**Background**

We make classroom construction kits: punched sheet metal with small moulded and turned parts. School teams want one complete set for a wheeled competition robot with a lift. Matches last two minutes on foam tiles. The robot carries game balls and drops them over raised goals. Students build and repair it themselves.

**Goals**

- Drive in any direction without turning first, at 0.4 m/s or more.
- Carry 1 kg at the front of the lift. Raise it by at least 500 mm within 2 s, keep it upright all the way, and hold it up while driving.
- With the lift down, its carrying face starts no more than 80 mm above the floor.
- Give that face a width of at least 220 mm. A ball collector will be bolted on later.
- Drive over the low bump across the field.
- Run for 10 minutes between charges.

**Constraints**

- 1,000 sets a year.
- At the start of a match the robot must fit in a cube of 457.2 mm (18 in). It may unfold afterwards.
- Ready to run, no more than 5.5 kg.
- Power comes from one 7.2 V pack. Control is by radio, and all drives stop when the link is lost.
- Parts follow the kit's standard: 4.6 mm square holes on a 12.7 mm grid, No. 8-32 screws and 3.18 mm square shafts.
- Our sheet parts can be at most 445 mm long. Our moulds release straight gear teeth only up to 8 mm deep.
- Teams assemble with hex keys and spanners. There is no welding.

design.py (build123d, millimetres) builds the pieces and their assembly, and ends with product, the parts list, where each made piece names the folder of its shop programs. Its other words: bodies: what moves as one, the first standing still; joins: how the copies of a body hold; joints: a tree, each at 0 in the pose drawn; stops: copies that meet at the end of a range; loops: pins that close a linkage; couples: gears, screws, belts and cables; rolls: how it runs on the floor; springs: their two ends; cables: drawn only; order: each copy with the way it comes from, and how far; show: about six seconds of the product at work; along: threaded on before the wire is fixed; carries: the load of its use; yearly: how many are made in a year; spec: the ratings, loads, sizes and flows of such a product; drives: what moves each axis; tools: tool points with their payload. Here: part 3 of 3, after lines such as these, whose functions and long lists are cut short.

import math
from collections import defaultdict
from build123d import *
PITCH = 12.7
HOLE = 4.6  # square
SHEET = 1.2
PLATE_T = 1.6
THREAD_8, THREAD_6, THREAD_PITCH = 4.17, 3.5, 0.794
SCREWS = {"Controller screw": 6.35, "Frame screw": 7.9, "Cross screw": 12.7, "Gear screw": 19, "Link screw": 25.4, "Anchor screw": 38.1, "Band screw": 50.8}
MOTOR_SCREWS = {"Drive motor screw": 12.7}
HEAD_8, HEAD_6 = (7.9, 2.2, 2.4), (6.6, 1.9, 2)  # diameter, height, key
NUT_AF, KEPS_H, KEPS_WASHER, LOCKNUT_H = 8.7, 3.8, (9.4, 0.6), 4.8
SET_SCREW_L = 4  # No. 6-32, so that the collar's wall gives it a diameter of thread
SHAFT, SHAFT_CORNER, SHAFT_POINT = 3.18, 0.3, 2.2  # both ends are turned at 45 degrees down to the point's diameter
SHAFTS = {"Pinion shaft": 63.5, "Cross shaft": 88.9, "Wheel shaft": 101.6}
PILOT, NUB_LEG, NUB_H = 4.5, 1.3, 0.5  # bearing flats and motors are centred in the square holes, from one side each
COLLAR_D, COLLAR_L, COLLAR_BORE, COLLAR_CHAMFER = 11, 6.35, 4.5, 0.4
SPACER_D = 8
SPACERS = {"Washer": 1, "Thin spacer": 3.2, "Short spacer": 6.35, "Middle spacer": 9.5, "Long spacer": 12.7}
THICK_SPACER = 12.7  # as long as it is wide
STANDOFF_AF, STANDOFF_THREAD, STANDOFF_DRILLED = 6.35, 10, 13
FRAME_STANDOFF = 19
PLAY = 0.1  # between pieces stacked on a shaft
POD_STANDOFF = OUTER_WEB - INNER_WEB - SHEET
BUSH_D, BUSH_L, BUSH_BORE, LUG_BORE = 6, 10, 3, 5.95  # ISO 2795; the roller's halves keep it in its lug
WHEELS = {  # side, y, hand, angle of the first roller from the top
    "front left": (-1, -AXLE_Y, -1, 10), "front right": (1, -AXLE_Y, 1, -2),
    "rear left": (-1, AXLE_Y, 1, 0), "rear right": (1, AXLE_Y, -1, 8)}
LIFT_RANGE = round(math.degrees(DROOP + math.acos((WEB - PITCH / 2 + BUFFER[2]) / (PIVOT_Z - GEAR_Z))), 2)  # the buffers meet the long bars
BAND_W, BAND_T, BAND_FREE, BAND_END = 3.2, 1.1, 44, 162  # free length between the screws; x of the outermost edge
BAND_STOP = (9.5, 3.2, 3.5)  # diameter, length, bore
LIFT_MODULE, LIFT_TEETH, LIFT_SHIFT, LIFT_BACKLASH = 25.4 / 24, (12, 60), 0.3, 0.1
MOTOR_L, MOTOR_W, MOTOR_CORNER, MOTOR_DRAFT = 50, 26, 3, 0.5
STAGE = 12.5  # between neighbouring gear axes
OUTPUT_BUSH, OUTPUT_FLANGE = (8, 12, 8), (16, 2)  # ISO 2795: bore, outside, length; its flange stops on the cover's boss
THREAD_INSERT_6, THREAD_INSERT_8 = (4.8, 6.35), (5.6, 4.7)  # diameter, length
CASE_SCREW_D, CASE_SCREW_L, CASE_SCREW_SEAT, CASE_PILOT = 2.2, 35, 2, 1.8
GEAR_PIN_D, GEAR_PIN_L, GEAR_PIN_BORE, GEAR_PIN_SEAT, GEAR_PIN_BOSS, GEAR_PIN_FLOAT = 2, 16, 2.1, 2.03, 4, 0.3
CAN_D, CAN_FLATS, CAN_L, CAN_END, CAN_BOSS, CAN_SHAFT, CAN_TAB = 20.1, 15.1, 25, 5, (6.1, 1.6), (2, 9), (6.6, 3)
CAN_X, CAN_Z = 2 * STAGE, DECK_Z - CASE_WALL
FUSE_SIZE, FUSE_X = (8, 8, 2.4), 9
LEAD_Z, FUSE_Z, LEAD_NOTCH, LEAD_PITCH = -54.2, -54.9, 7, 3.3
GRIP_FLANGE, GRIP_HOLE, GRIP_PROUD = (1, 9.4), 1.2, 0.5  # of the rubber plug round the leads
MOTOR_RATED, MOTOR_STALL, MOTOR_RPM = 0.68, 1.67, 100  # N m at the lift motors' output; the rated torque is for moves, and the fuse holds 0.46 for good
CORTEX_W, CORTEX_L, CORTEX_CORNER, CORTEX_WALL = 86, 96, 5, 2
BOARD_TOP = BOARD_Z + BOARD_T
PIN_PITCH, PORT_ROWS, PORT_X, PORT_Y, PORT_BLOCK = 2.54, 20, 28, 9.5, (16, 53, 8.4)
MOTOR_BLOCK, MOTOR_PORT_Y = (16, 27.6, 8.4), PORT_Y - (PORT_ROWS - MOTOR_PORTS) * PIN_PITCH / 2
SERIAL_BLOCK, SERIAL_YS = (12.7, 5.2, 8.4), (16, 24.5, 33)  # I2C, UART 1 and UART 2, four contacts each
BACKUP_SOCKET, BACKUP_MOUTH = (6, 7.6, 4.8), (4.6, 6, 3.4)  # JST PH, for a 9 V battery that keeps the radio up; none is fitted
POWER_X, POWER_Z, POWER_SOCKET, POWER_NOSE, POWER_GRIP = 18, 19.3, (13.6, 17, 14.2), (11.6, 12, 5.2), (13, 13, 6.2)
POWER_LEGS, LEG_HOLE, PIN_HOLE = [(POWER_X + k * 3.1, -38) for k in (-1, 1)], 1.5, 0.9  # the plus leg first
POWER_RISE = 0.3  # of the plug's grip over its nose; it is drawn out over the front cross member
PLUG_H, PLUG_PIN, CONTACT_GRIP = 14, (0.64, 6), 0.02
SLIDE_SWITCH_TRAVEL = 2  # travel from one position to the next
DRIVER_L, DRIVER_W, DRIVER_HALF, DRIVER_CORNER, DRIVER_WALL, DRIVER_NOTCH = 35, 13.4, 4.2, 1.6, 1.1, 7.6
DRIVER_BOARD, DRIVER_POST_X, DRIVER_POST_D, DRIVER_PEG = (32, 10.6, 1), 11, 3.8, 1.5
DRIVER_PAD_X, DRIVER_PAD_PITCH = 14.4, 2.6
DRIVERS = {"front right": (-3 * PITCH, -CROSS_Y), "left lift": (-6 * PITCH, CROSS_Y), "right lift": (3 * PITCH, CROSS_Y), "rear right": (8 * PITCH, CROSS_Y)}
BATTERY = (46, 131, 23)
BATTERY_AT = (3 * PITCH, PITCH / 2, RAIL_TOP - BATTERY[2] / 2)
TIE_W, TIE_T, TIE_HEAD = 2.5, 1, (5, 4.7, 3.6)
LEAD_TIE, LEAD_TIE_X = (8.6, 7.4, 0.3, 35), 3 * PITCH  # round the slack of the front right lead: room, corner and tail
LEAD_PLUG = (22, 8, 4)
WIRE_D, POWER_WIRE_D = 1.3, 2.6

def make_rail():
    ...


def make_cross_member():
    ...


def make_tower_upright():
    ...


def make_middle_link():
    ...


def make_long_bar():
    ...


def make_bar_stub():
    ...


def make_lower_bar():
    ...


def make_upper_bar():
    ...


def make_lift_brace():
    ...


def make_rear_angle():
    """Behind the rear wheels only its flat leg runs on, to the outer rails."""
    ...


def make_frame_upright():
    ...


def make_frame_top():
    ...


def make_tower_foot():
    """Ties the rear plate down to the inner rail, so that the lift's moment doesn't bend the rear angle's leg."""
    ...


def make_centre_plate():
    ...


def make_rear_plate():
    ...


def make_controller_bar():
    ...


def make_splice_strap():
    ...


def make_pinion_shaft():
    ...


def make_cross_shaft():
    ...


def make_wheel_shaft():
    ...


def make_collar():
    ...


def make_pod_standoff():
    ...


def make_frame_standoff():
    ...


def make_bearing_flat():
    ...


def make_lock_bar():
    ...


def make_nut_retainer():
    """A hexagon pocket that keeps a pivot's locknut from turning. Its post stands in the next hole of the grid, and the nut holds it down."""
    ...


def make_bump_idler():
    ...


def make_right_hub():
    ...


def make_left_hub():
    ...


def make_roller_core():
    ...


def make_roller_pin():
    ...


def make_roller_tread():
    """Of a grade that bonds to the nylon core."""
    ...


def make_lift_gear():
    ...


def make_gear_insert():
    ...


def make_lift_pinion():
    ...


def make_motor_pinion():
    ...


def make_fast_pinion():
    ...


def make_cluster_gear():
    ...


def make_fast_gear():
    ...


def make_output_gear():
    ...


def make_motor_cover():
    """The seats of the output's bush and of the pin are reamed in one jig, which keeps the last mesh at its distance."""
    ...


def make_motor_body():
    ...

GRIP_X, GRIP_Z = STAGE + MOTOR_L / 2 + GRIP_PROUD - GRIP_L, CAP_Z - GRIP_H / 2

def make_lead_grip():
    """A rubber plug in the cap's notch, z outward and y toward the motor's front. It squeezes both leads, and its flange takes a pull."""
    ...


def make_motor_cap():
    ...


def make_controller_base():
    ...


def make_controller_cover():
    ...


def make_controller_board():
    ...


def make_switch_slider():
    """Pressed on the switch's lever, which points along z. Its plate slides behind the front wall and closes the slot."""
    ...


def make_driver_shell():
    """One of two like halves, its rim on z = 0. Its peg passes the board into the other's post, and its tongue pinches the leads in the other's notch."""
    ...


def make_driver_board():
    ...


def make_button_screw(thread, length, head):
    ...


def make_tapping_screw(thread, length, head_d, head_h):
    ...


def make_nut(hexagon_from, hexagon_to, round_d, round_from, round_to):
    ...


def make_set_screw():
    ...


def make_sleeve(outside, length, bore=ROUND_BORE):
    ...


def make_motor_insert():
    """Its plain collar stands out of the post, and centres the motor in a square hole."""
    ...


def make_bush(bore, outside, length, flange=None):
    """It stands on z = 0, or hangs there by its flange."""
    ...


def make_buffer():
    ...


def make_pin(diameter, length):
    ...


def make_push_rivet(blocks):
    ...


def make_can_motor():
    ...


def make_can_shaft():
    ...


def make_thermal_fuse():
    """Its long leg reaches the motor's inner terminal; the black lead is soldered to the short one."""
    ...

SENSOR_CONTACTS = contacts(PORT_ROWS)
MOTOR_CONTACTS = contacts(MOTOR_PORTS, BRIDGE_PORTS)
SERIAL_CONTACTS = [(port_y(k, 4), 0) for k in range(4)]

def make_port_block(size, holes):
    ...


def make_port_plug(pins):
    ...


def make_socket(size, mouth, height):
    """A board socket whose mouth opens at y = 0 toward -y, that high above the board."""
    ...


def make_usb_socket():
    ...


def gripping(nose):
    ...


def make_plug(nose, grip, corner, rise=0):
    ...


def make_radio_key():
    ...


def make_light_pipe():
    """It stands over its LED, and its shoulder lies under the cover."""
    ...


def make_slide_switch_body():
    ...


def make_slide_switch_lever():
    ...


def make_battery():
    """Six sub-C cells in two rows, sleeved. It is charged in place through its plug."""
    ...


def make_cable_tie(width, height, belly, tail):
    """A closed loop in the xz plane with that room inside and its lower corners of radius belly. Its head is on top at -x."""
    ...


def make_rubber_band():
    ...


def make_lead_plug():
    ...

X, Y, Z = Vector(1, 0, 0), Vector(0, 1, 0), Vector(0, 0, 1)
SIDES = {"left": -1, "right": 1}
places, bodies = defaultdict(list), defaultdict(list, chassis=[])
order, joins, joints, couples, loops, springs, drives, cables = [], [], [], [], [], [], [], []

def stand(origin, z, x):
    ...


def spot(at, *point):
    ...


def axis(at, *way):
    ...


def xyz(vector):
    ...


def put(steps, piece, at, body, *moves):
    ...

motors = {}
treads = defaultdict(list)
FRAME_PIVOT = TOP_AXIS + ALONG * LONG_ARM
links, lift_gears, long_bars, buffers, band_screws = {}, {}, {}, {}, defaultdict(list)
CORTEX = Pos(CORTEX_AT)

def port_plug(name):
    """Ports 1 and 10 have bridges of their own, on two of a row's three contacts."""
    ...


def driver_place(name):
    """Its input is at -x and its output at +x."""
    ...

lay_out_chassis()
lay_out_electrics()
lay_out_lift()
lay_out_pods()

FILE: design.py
# ================================================================ wiring
# Rails: the 7.2 V pack (3 Ah, with its own 10 A breaker) feeds the controller's socket through 1.5 mm2 leads,
#   and from there a power transistor, whose gate the slide switch works.
#   Behind it lie two 4 A thermal breakers, one for motor ports 1 to 5 and one for 6 to 10, and, through a diode, a step-down converter:
#   5 V, 0.8 A for the ports and the radio key, and from that 3.3 V, 0.1 A for the processor. It keeps USB's 4.75 V with the pack pulled down to 5.25 V
#   (six motors starting leave 5.45); below that a 9 V battery on the backup socket takes over through a second diode.
# Motors (0.37 A free, 2.2 A at rated torque, 4.8 A at stall, each behind a thermal fuse that holds 1.6 A and trips at 3.2), on red and black 0.35 mm2 leads:
#   front left: bridge of port 1; rear left: bridge of port 10;
#   front right, left lift, right lift, rear right: an inline driver each, on the three-wire leads of ports 3, 5, 7 and 8.
#   Every bridge is four MOSFETs with interlocked gates, so that no state of its two inputs shorts the supply. Pull-downs keep it off in reset;
#   its processor leaves 50 us of dead time at each change, and shorts the motor as a brake when it has no command.
# Lift, bars level: the linkage asks 2.5 N m and 1 kg asks 4.4, the bands give 1.8, and the 5.1 left are 75% of the rated 6.8.
# The controller ramps the wheels at 0.2 g, also when the link is lost; with lift and load at the top the robot would tip at 0.29 g.
# There are no holding brakes, encoders or stop button: the power switch, or loss of the radio link, stops all drives.
MOTOR_WIRES, PORT_WIRES = ("red", "black"), ("white", "orange", "black")
LEAD_PLUGS = {  # middle, and the way toward the motor
    "front left": ((-101, -156, 67), (1, -5, 0)), "front right": ((52, -179, 45), (3, -4, 0)),
    "rear left": ((-52, 98, 51), (-1, 0, 0)), "rear right": ((105, 96, 72), (-1, 0, 0)),
    "left lift": ((-79, 207, 93), (3, 0, 4)), "right lift": ((61, 209, 91), (0, 0, 1))}
TO_DRIVER = {
    "front right": [(-26, -10, 106), (-37, -30, 104), (-52, -56, 98), (-69, -67, 88), (-70, -70, 76)],
    "left lift": [(-22, -4, 108), (-25, -22, 101), (-48, -21, 98), (-77, 0, 96), (-98, 10, 92), (-104, 36, 88), (-107, 60, 86), (-108, 70, 78)],
    "right lift": [(-18, 10, 106), (-2, 26, 98), (36, 46, 88), (62, 60, 86), (69, 70, 79)],
    "rear right": [(-18, 14, 104), (0, 33, 94), (40, 51, 90), (70, 62, 90), (74, 70, 80)]}
TO_PLUG = {
    "front left": [(-25, -12, 106), (-38, -16, 110), (-55, -38, 106), (-74, -68, 95), (-95, -90, 85), (-98, -110, 75), (-103, -133, 67)],
    "rear left": [(-21, 20, 104), (-20, 44, 97), (-19, 70, 88), (-20, 90, 82), (-26, 97, 58)],
    "front right": [(20, -69, 72), (78, -66, 71), (89, -70, 72), (78, -77, 72), (50, -78.3, 71.5), (38, -78.3, 71.5), (29, -76, 77), (28, -81, 85), (30, -93, 81), (36, -117, 62), (41, -157, 48)],
    "rear right": [(129, 70, 76), (132, 78, 86), (129, 92, 82)],
    "left lift": [(-50, 70, 76), (-52, 76, 86), (-64, 100, 85), (-66, 130, 86), (-70, 158, 100), (-54, 160, 92), (-32, 160, 84), (-19, 170, 85), (-36, 190, 100), (-42, 203, 109), (-60, 202, 96), (-76, 202, 76), (-88, 206, 74)],
    "right lift": [(12, 70, 76), (9, 78, 86), (8, 110, 86), (8, 150, 85), (11, 185, 100), (30, 195, 96), (44, 204, 80), (54, 208, 70)]}
TO_MOTOR = {
    "front left": [(-95, -181, 66), (-88, -193, 61), (-80, -195, 52)], "front right": [(65, -197, 46), (74, -197, 49)],
    "rear left": [(-71, 98, 51)], "rear right": [(85, 96, 69), (79, 97, 56)],
    "left lift": [(-63, 208, 112), (-55, 209, 120)], "right lift": [(58, 209, 114)]}


def lead(colours, start, points, end, tails=None, d=WIRE_D):
    """Wires side by side. start and end: the point, the way of travel, and the step from one wire to the next."""
    line = [start[0], *map(Vector, points), end[0]]
    ways = [start[1], *((b - a).normalized() for a, b in zip(line, line[2:])), end[1]]
    across = [start[2]]
    for way in ways[1:]:
        across.append((across[-1] - way * across[-1].dot(way)).normalized() * (d + PLAY))
    twist = across[-1].get_signed_angle(end[2], ways[-1])
    across = [start[2], *(a.rotate(Axis((0, 0, 0), ways[k]), twist * k / (len(line) - 1)) for k, a in enumerate(across[1:-1], 1)), end[2]]
    for k, colour in enumerate(colours):
        through = [(point + a * (k - (len(colours) - 1) / 2), way) for point, way, a in zip(line, ways, across)] + (tails[k] if tails else [])
        cables.append({"d": d, "finish": f"{colour} plastic", "through": [["chassis", xyz(point), xyz(way)] for point, way in through]})


def lay_out_wiring():
    for name, (at, _) in motors.items():
        middle, way = Vector(LEAD_PLUGS[name][0]), Vector(LEAD_PLUGS[name][1]).normalized()
        beside = Z.cross(way).normalized() if abs(way.Z) < 0.5 else Y.cross(way)
        put(order, "Lead plug", stand(middle, way.cross(beside), way), "chassis", *((Z * 15, -Y * 40) if "lift" in name else (Z * 3, -axis(at, 0, 0, 40))))
        plug_in, plug_out = ((middle + way * (end * LEAD_PLUG[0] / 2), way, beside * PIN_PITCH) for end in (-1, 1))
        source = (spot(port_plug(name), 0, 0, PLUG_H), Z, X * PIN_PITCH)
        if name in DRIVERS:
            board, off = driver_place(name), (DRIVER_BOARD[2] + WIRE_D) / 2  # the leads come in under the board and leave over it
            pads = [(spot(board, end * DRIVER_PAD_X, 0, end * off), axis(board, 1, 0, 0), axis(board, 0, DRIVER_PAD_PITCH, 0)) for end in (-1, 1)]
            lead(PORT_WIRES, source, [*TO_DRIVER[name], spot(board, -DRIVER_L / 2 - 3, 0, -off)], pads[0])
            lead(MOTOR_WIRES, pads[1], [spot(board, DRIVER_L / 2 + 3, 0, off), *TO_PLUG[name]], plug_in)
        else:
            lead(MOTOR_WIRES, source, TO_PLUG[name], plug_in)
        inward = axis(at, -1, 0, 0)
        to_fuse = ((GRIP_X - GRIP_FLANGE[0], LEAD_Z), (CAN_X + CAN_BOSS[0] / 2, FUSE_Z), (FUSE_X + FUSE_SIZE[0] / 2 + 2, FUSE_Z))
        terminals = [[(spot(at, CAN_X + CAN_TAB[0], -LEAD_PITCH / 2, LEAD_Z), inward)], [(spot(at, x, LEAD_PITCH / 2, z), inward) for x, z in to_fuse]]
        lead(MOTOR_WIRES, plug_out, TO_MOTOR[name], (spot(at, STAGE + MOTOR_L / 2 + 1, 0, LEAD_Z), inward, axis(at, 0, LEAD_PITCH, 0)), terminals)
    plug = spot(CORTEX, POWER_X, -CORTEX_L / 2 + 0.5 - POWER_GRIP[1], POWER_Z)
    pack = Vector(BATTERY_AT) + Vector(-BATTERY[0] / 4, -BATTERY[1] / 2 + 15, BATTERY[2] / 2)
    plus, minus = (x for x, _ in POWER_LEGS)  # the red lead stands in line with the socket's plus leg
    lead(MOTOR_WIRES, (plug, -Y, X * (minus - plus)), [(-26, -70, 86), (-10, -72, 88), (8, -56, 88), (20, -46, 78)], (pack, -Z, Y * -3), d=POWER_WIRE_D)


lay_out_wiring()

if __name__ == "__main__":
    def copies(piece, shape):
        return [at * shape for at in places[piece]]

    assembly = Compound(children=[
        *copies("Rail", make_rail()),  # Rail
        *copies("Cross member", make_cross_member()),  # Cross member
        *copies("Centre plate", make_centre_plate()),  # Centre plate
        *copies("Controller bar", make_controller_bar()),  # Controller bar
        *copies("Rear angle", make_rear_angle()),  # Rear angle
        *copies("Rear plate", make_rear_plate()),  # Rear plate
        *copies("Tower upright", make_tower_upright()),  # Tower upright
        *copies("Tower foot", make_tower_foot()),  # Tower foot
        *copies("Lower bar", make_lower_bar()),  # Lower bar
        *copies("Lift brace", make_lift_brace()),  # Lift brace
        *copies("Bar stub", make_bar_stub()),  # Bar stub
        *copies("Long bar", make_long_bar()),  # Long bar
        *copies("Splice strap", make_splice_strap()),  # Splice strap
        *copies("Middle link", make_middle_link()),  # Middle link
        *copies("Upper bar", make_upper_bar()),  # Upper bar
        *copies("Frame upright", make_frame_upright()),  # Frame upright
        *copies("Frame top", make_frame_top()),  # Frame top
        *copies("Pod standoff", make_pod_standoff()),  # Pod standoff
        *copies("Frame standoff", make_frame_standoff()),  # Frame standoff
        *copies("Pinion shaft", make_pinion_shaft()),  # Pinion shaft
        *copies("Cross shaft", make_cross_shaft()),  # Cross shaft
        *copies("Wheel shaft", make_wheel_shaft()),  # Wheel shaft
        *copies("Collar", make_collar()),  # Collar
        *copies("Bearing flat", make_bearing_flat()),  # Bearing flat
        *copies("Lock bar", make_lock_bar()),  # Lock bar
        *copies("Nut retainer", make_nut_retainer()),  # Nut retainer
        *copies("Left hub", make_left_hub()),  # Left hub
        *copies("Right hub", make_right_hub()),  # Right hub
        *copies("Roller core", make_roller_core()),  # Roller core
        *copies("Roller tread", make_roller_tread()),  # Roller tread
        *copies("Roller pin", make_roller_pin()),  # Roller pin
        *copies("Bump idler", make_bump_idler()),  # Bump idler
        *copies("Lift gear", make_lift_gear()),  # Lift gear
        *copies("Gear insert", make_gear_insert()),  # Gear insert
        *copies("Lift pinion", make_lift_pinion()),  # Lift pinion
        *copies("Motor cover", make_motor_cover()),  # Motor cover

        *copies("Motor body", make_motor_body()),  # Motor body
        *copies("Motor cap", make_motor_cap()),  # Motor cap
        *copies("Lead grip", make_lead_grip()),  # Lead grip
        *copies("Motor pinion", make_motor_pinion()),  # Motor pinion
        *copies("Fast pinion", make_fast_pinion()),  # Fast pinion
        *copies("Cluster gear", make_cluster_gear()),  # Cluster gear
        *copies("Fast gear", make_fast_gear()),  # Fast gear
        *copies("Output gear", make_output_gear()),  # Output gear
        *copies("Controller base", make_controller_base()),  # Controller base
        *copies("Controller cover", make_controller_cover()),  # Controller cover
        *copies("Controller board", make_controller_board()),  # Controller board
        *copies("Switch slider", make_switch_slider()),  # Switch slider
        *copies("Driver shell", make_driver_shell()),  # Driver shell
        *copies("Driver board", make_driver_board()),  # Driver board
        *copies("Controller screw", make_button_screw(THREAD_8, SCREWS["Controller screw"], HEAD_8)),  # Controller screw
        *copies("Frame screw", make_button_screw(THREAD_8, SCREWS["Frame screw"], HEAD_8)),  # Frame screw
        *copies("Cross screw", make_button_screw(THREAD_8, SCREWS["Cross screw"], HEAD_8)),  # Cross screw
        *copies("Gear screw", make_button_screw(THREAD_8, SCREWS["Gear screw"], HEAD_8)),  # Gear screw
        *copies("Link screw", make_button_screw(THREAD_8, SCREWS["Link screw"], HEAD_8)),  # Link screw
        *copies("Band screw", make_button_screw(THREAD_8, SCREWS["Band screw"], HEAD_8)),  # Band screw
        *copies("Anchor screw", make_button_screw(THREAD_8, SCREWS["Anchor screw"], HEAD_8)),  # Anchor screw
        *copies("Drive motor screw", make_button_screw(THREAD_6, MOTOR_SCREWS["Drive motor screw"], HEAD_6)),  # Drive motor screw
        *copies("Motor case screw", make_tapping_screw(CASE_SCREW_D, CASE_SCREW_L, 4.2, 1.8)),  # Motor case screw
        *copies("Controller case screw", make_tapping_screw(2.9, 9.5, 5.6, 2.4)),  # Controller case screw
        *copies("Keps nut", make_nut(KEPS_WASHER[1], KEPS_H, KEPS_WASHER[0], 0, KEPS_WASHER[1])),  # Keps nut
        *copies("Locknut", make_nut(0, LOCKNUT_H - 1.4, NUT_AF - 0.5, LOCKNUT_H - 1.4, LOCKNUT_H)),  # Locknut
        *copies("Set screw", make_set_screw()),  # Set screw
        *copies("Push rivet", make_push_rivet(1)),  # Push rivet
        *copies("Long rivet", make_push_rivet(2)),  # Long rivet
        *copies("Washer", make_sleeve(SPACER_D, SPACERS["Washer"])),  # Washer
        *copies("Thin spacer", make_sleeve(SPACER_D, SPACERS["Thin spacer"])),  # Thin spacer
        *copies("Short spacer", make_sleeve(SPACER_D, SPACERS["Short spacer"])),  # Short spacer
        *copies("Middle spacer", make_sleeve(SPACER_D, SPACERS["Middle spacer"])),  # Middle spacer
        *copies("Long spacer", make_sleeve(SPACER_D, SPACERS["Long spacer"])),  # Long spacer
        *copies("Thick spacer", make_sleeve(THICK_SPACER, THICK_SPACER)),  # Thick spacer
        *copies("Motor insert", make_motor_insert()),  # Motor insert
        *copies("Controller insert", make_sleeve(*THREAD_INSERT_8, THREAD_8)),  # Controller insert
        *copies("Roller bush", make_bush(BUSH_BORE, BUSH_D, BUSH_L)),  # Roller bush
        *copies("Output bush", make_bush(*OUTPUT_BUSH, OUTPUT_FLANGE)),  # Output bush
        *copies("Gear pin", make_pin(GEAR_PIN_D, GEAR_PIN_L)),  # Gear pin
        *copies("Can motor", make_can_motor()),  # Can motor
        *copies("Can shaft", make_can_shaft()),  # Can shaft
        *copies("Thermal fuse", make_thermal_fuse()),  # Thermal fuse
        *copies("Sensor ports", make_port_block(PORT_BLOCK, SENSOR_CONTACTS)),  # Sensor ports
        *copies("Motor ports", make_port_block(MOTOR_BLOCK, MOTOR_CONTACTS)),  # Motor ports
        *copies("Serial port", make_port_block(SERIAL_BLOCK, SERIAL_CONTACTS)),  # Serial port
        *copies("Backup socket", make_socket(BACKUP_SOCKET, BACKUP_MOUTH, BACKUP_SOCKET[2] / 2)),  # Backup socket
        *copies("Battery socket", make_socket(POWER_SOCKET, gripping(POWER_NOSE), POWER_Z - BOARD_TOP)),  # Battery socket
        *copies("USB socket", make_usb_socket()),  # USB socket
        *copies("Power switch", make_slide_switch_body()),  # Power switch
        *copies("Switch lever", make_slide_switch_lever()),  # Switch lever
        *copies("Light pipe", make_light_pipe()),  # Light pipe
        *copies("Radio key", make_radio_key()),  # Radio key
        *copies("Battery plug", make_plug(POWER_NOSE, POWER_GRIP, 1, POWER_RISE)),  # Battery plug
        *copies("Two-wire plug", make_port_plug(2)),  # Two-wire plug
        *copies("Three-wire plug", make_port_plug(3)),  # Three-wire plug
        *copies("Lead plug", make_lead_plug()),  # Lead plug
        *copies("Battery", make_battery()),  # Battery
        *copies("Battery tie", make_cable_tie(4 * PITCH - HOLE, PLATE_T + BATTERY[2], BATTERY[2] / 2, TIE_HEAD[2] + 1)),  # Battery tie
        *copies("Driver tie", make_cable_tie(DRIVER_W, 2 * DRIVER_HALF + SHEET, 0.3, 14)),  # Driver tie
        *copies("Lead tie", make_cable_tie(*LEAD_TIE)),  # Lead tie
        *copies("Buffer", make_buffer()),  # Buffer
        *copies("Rubber band", make_rubber_band()),  # Rubber band
        *copies("Band stop", make_sleeve(*BAND_STOP)),  # Band stop
    ])


def made(piece, material, finish, **more):
    return piece, {"folder": piece.lower().replace(" ", "_"), "material": material, "finish": finish, **more}


def bought(piece, name, material, finish, grams, **more):
    return piece, {"bought": name, "material": material, "finish": finish, "grams": round(grams, 2), **more}


def thread(male, d, start, end):
    return {"male": male, "d": d, "pitch": THREAD_PITCH, "from": xyz(start), "to": xyz(end)}


def tapped(d, length):
    return [thread(False, d, (0, 0, 0), (0, 0, length))]


STEEL, ALUMINIUM = "steel DC01", "aluminium 5052-H32"
GREEN, BLACK = "#1f6a55 plastic", "black plastic"
CAN_NAME = "brushed DC motor, flat 20 mm can, 7.2 V, 15800 rpm, 4.8 A and 14 mN m at stall, knurled shaft"
SWITCH_NAME = "slide switch SPDT, 8.6 x 4.4, 2 mm travel, lever 4, right angle"
PATCH, PATCHED = ", nylon patch", ("Controller screw", "Frame screw")  # these two sizes also go into inserts and standoffs, with no nut to lock them

product = {
    "name": "VEX EDR competition robot with mecanum drive and six-bar lift",
    "yearly": 1000,  # sets of these pieces from the kit's maker; each team bolts its own robot together
    "pieces": dict([
        *(made(piece, STEEL, "zinc steel") for piece in ("Rail", "Cross member", "Rear angle", "Rear plate", "Tower upright", "Tower foot", "Middle link", "Frame upright", "Frame top", "Controller bar", "Splice strap")),
        *(made(piece, ALUMINIUM, "aluminium") for piece in ("Centre plate", "Lower bar", "Lift brace", "Bar stub", "Long bar", "Upper bar")),
        made("Pod standoff", "aluminium 6061-T6", "aluminium", threads=[*tapped(THREAD_8, STANDOFF_THREAD), thread(False, THREAD_8, (0, 0, POD_STANDOFF), (0, 0, POD_STANDOFF - STANDOFF_THREAD))]),
        made("Frame standoff", "aluminium 6061-T6", "aluminium", threads=tapped(THREAD_8, FRAME_STANDOFF)),
        *(made(piece, "steel C45", "zinc steel") for piece in SHAFTS),
        made("Collar", "free-cutting steel 11SMnPb30", "zinc steel", threads=[thread(False, THREAD_6, (COLLAR_D / 2, 0, COLLAR_L / 2), (SHAFT / 2, 0, COLLAR_L / 2))]),
        *(made(piece, "acetal (POM)", BLACK) for piece in ("Bearing flat", "Lock bar", "Bump idler")),
        made("Left hub", "PA6-GF30", BLACK), made("Right hub", "PA6-GF30", BLACK), made("Nut retainer", "PA6", BLACK),
        made("Roller core", "PA6", BLACK), made("Roller tread", "TPE", "#3f7d5f rubber"), made("Roller pin", "bolt steel 23MnB4", "zinc steel"),
        made("Lift gear", "acetal (POM)", GREEN),
        *(made(piece, "sintered steel", "steel") for piece in ("Gear insert", "Lift pinion", "Output gear")),
        *(made(piece, "alloy steel 42CrMo4", "steel") for piece in ("Cluster gear", "Fast gear")),
        *(made(piece, "brass C360", "brass") for piece in ("Motor pinion", "Fast pinion")),
        made("Motor cover", "PA6-GF30", BLACK), made("Motor body", "PA6-GF30", BLACK), made("Motor cap", "PA6-GF30", GREEN), made("Lead grip", "TPE", "black rubber"),
        made("Controller base", "ABS", "dark grey plastic"), made("Controller cover", "ABS", "light grey plastic"), made("Switch slider", "ABS", BLACK), made("Driver shell", "ABS", BLACK),
        made("Controller board", "FR4", "green"), made("Driver board", "FR4", "green"),
        *(bought(piece, f"button head socket screw 8-32 UNC x {length}" + PATCH * (piece in PATCHED), "steel", "zinc steel", 0.5 + 0.085 * length, threads=[thread(True, THREAD_8, (0, 0, 0), (0, 0, -length))]) for piece, length in SCREWS.items()),
        *(bought(piece, f"button head socket screw 6-32 UNC x {length}" + PATCH, "steel", "zinc steel", 0.3 + 0.06 * length, threads=[thread(True, THREAD_6, (0, 0, 0), (0, 0, -length))]) for piece, length in MOTOR_SCREWS.items()),
        ("Motor case screw", {"bought": f"TAPPING {CASE_SCREW_D}x{CASE_SCREW_L}"}), ("Controller case screw", {"bought": "TAPPING 2.9x9.5"}),
        bought("Keps nut", "keps nut 8-32 UNC with toothed washer", "steel", "zinc steel", 1.4, threads=tapped(THREAD_8, KEPS_H)),
        bought("Locknut", "nylon-insert lock nut 8-32 UNC", "steel", "zinc steel", 1.5, threads=tapped(THREAD_8, LOCKNUT_H)),
        bought("Set screw", f"cup point socket set screw 6-32 UNC x {SET_SCREW_L}, nylon patch", "steel", "blackened steel", 0.2, threads=[thread(True, THREAD_6, (0, 0, 0), (0, 0, -SET_SCREW_L))]),
        bought("Push rivet", "nylon snap rivet 4.4 x 7.5, split stem", "PA6", BLACK, 0.17),
        bought("Long rivet", "nylon snap rivet 4.4 x 14, split stem", "PA6", BLACK, 0.25),
        *(bought(piece, f"nylon {'washer' if piece == 'Washer' else 'spacer'} No. 8, {SPACER_D} x {length}", "PA6", "white plastic", 0.04 * length) for piece, length in SPACERS.items()),
        bought("Thick spacer", f"nylon spacer No. 8, {THICK_SPACER} x {THICK_SPACER}", "PA6", "white plastic", 1.6),
        bought("Motor insert", f"knurled brass heat-set insert 6-32 UNC with a plain {PILOT} collar", "brass", "brass", 0.5, threads=tapped(THREAD_6, THREAD_INSERT_6[1] + NUB_H)),
        bought("Controller insert", "knurled brass heat-set insert 8-32 UNC", "brass", "brass", 0.5, threads=tapped(THREAD_8, THREAD_INSERT_8[1])),
        bought("Roller bush", f"oil-filled sintered bronze bush {BUSH_BORE} x {BUSH_D} x {BUSH_L}", "bronze", "bronze", 1.4),
        bought("Output bush", "flanged sintered bush 8 x 12 x 8, flange 16 x 2", "sintered bronze SINT-A50, oil-soaked", "bronze", 4.48),
        bought("Gear pin", f"hardened dowel pin {GEAR_PIN_D} m6 x {GEAR_PIN_L}, steel, ISO 8734", "steel", "steel", 0.39),
        bought("Can motor", CAN_NAME, "steel", "zinc steel", 22), bought("Can shaft", CAN_NAME, "steel", "steel", 0.3),
        bought("Thermal fuse", "resettable PTC fuse 16 V, 1.6 A hold, 3.2 A trip", "epoxy", "yellow plastic", 0.4),
        bought("Sensor ports", "socket strip 3 x 20, 2.54 pitch, in a keyed shroud", "PBT", BLACK, 8),
        bought("Motor ports", "socket strip 3 x 10, 2.54 pitch, 5 A, in a keyed shroud", "PBT", BLACK, 4),
        bought("Serial port", "socket strip 1 x 4, 2.54 pitch, in a keyed shroud", "PBT", BLACK, 0.7),
        bought("Backup socket", "two-pin socket for a board, 2.0 pitch, right angle, keyed, 2 A", "PA6", BLACK, 0.2),
        bought("Battery socket", "Tamiya battery socket for a board, 15 A", "PA6", "white plastic", 4),
        bought("USB socket", "USB-A socket, raised, right angle", "steel", "zinc steel", 3),
        bought("Power switch", SWITCH_NAME, "steel", "zinc steel", 0.37), bought("Switch lever", SWITCH_NAME, "POM", BLACK, 0.04),
        bought("Light pipe", "light pipe 3 mm with shoulder, for a chip LED", "PC", "clear", 0.28),
        bought("Radio key", "USB radio key 2.4 GHz, 5 V 0.3 A", "ABS", "grey plastic", 12),
        bought("Battery plug", "Tamiya battery plug, 15 A", "PA6", "white plastic", 3),
        bought("Two-wire plug", "crimp plug 1 x 2, 2.54 pitch, keyed, 5 A", "PBT", BLACK, 0.4),
        bought("Three-wire plug", "crimp plug 1 x 3, 2.54 pitch, keyed, 5 A", "PBT", BLACK, 0.6),
        bought("Lead plug", "two-pin crimp plug and socket, 2.54 pitch, 5 A, mated in their clip", "PBT", BLACK, 1),
        bought("Battery", "NiMH battery pack 7.2 V 3000 mAh, six sub-C cells with a 10 A thermal breaker, sleeved", "steel", "#2450c8 plastic", 350),
        bought("Battery tie", "cable tie 2.5 x 200, nylon, 80 N", "PA6", BLACK, 0.5, flexible=True),
        bought("Driver tie", "cable tie 2.5 x 100, nylon, 80 N", "PA6", BLACK, 0.25, flexible=True),
        bought("Lead tie", "cable tie 2.5 x 100, nylon, 80 N", "PA6", BLACK, 0.25, flexible=True),
        bought("Buffer", "self-adhesive rubber foot 8 x 2.2", "rubber", "black rubber", 0.1),
        bought("Rubber band", f"rubber band No. 30, 51 x {BAND_W} x {BAND_T}, free length {BAND_FREE}, 10 N at 145", "rubber", "#d2b482 rubber", 0.4),
        bought("Band stop", "rubber shaft collar 9.5 x 3.2", "rubber", "black rubber", 0.25),
    ]),
    "bodies": dict(bodies),
    "joins": joins,
    "joints": joints,
    "loops": loops,
    "couples": couples,
    "springs": springs,
    "stops": [*({"joint": "lift", "at": 0, "between": [link, "Centre plate-1"]} for link in links.values()),
              *({"joint": "lift", "at": LIFT_RANGE, "between": [buffers[name], long_bars[name]]} for name in SIDES),
              *({"joint": "switch", "at": end, "between": ["Switch lever-1", "Power switch-1"]} for end in (0, SLIDE_SWITCH_TRAVEL))],
    "drives": drives,
    # The mecanum wheels also move it sideways and turn it on the spot
    "rolls": {"along": [0, -1, 0], "wheels": [[f"{name} wheel", *treads[name]] for name in WHEELS]},
    # The intake isn't fitted: its load is taken midway between the front frame's lower pivots
    "tools": [{"on": "Frame upright-1", "at": xyz(FRAME_PIVOT), "payload_kg": 1}],
    "carries": [{"on": ["Frame upright-1", "Frame upright-2"], "newtons": 10}],
    "cables": cables,
    "order": order,
    "show": [
        {"move": {"roll": 300}, "seconds": 1.5},
        {"move": {"lift": LIFT_RANGE}, "seconds": 2},
        {"move": {"roll": 0}, "seconds": 1.5},
        {"move": {"lift": 0}, "seconds": 1.5}],
    "spec": {
        "grams": 4750,
        "volts": 7.2,
        "loads": [{"joint": "lift", "newton_metres": 2 * MOTOR_STALL * LIFT_TEETH[1] / LIFT_TEETH[0]}]},  # both motors stalled; each of the two gears takes half
}
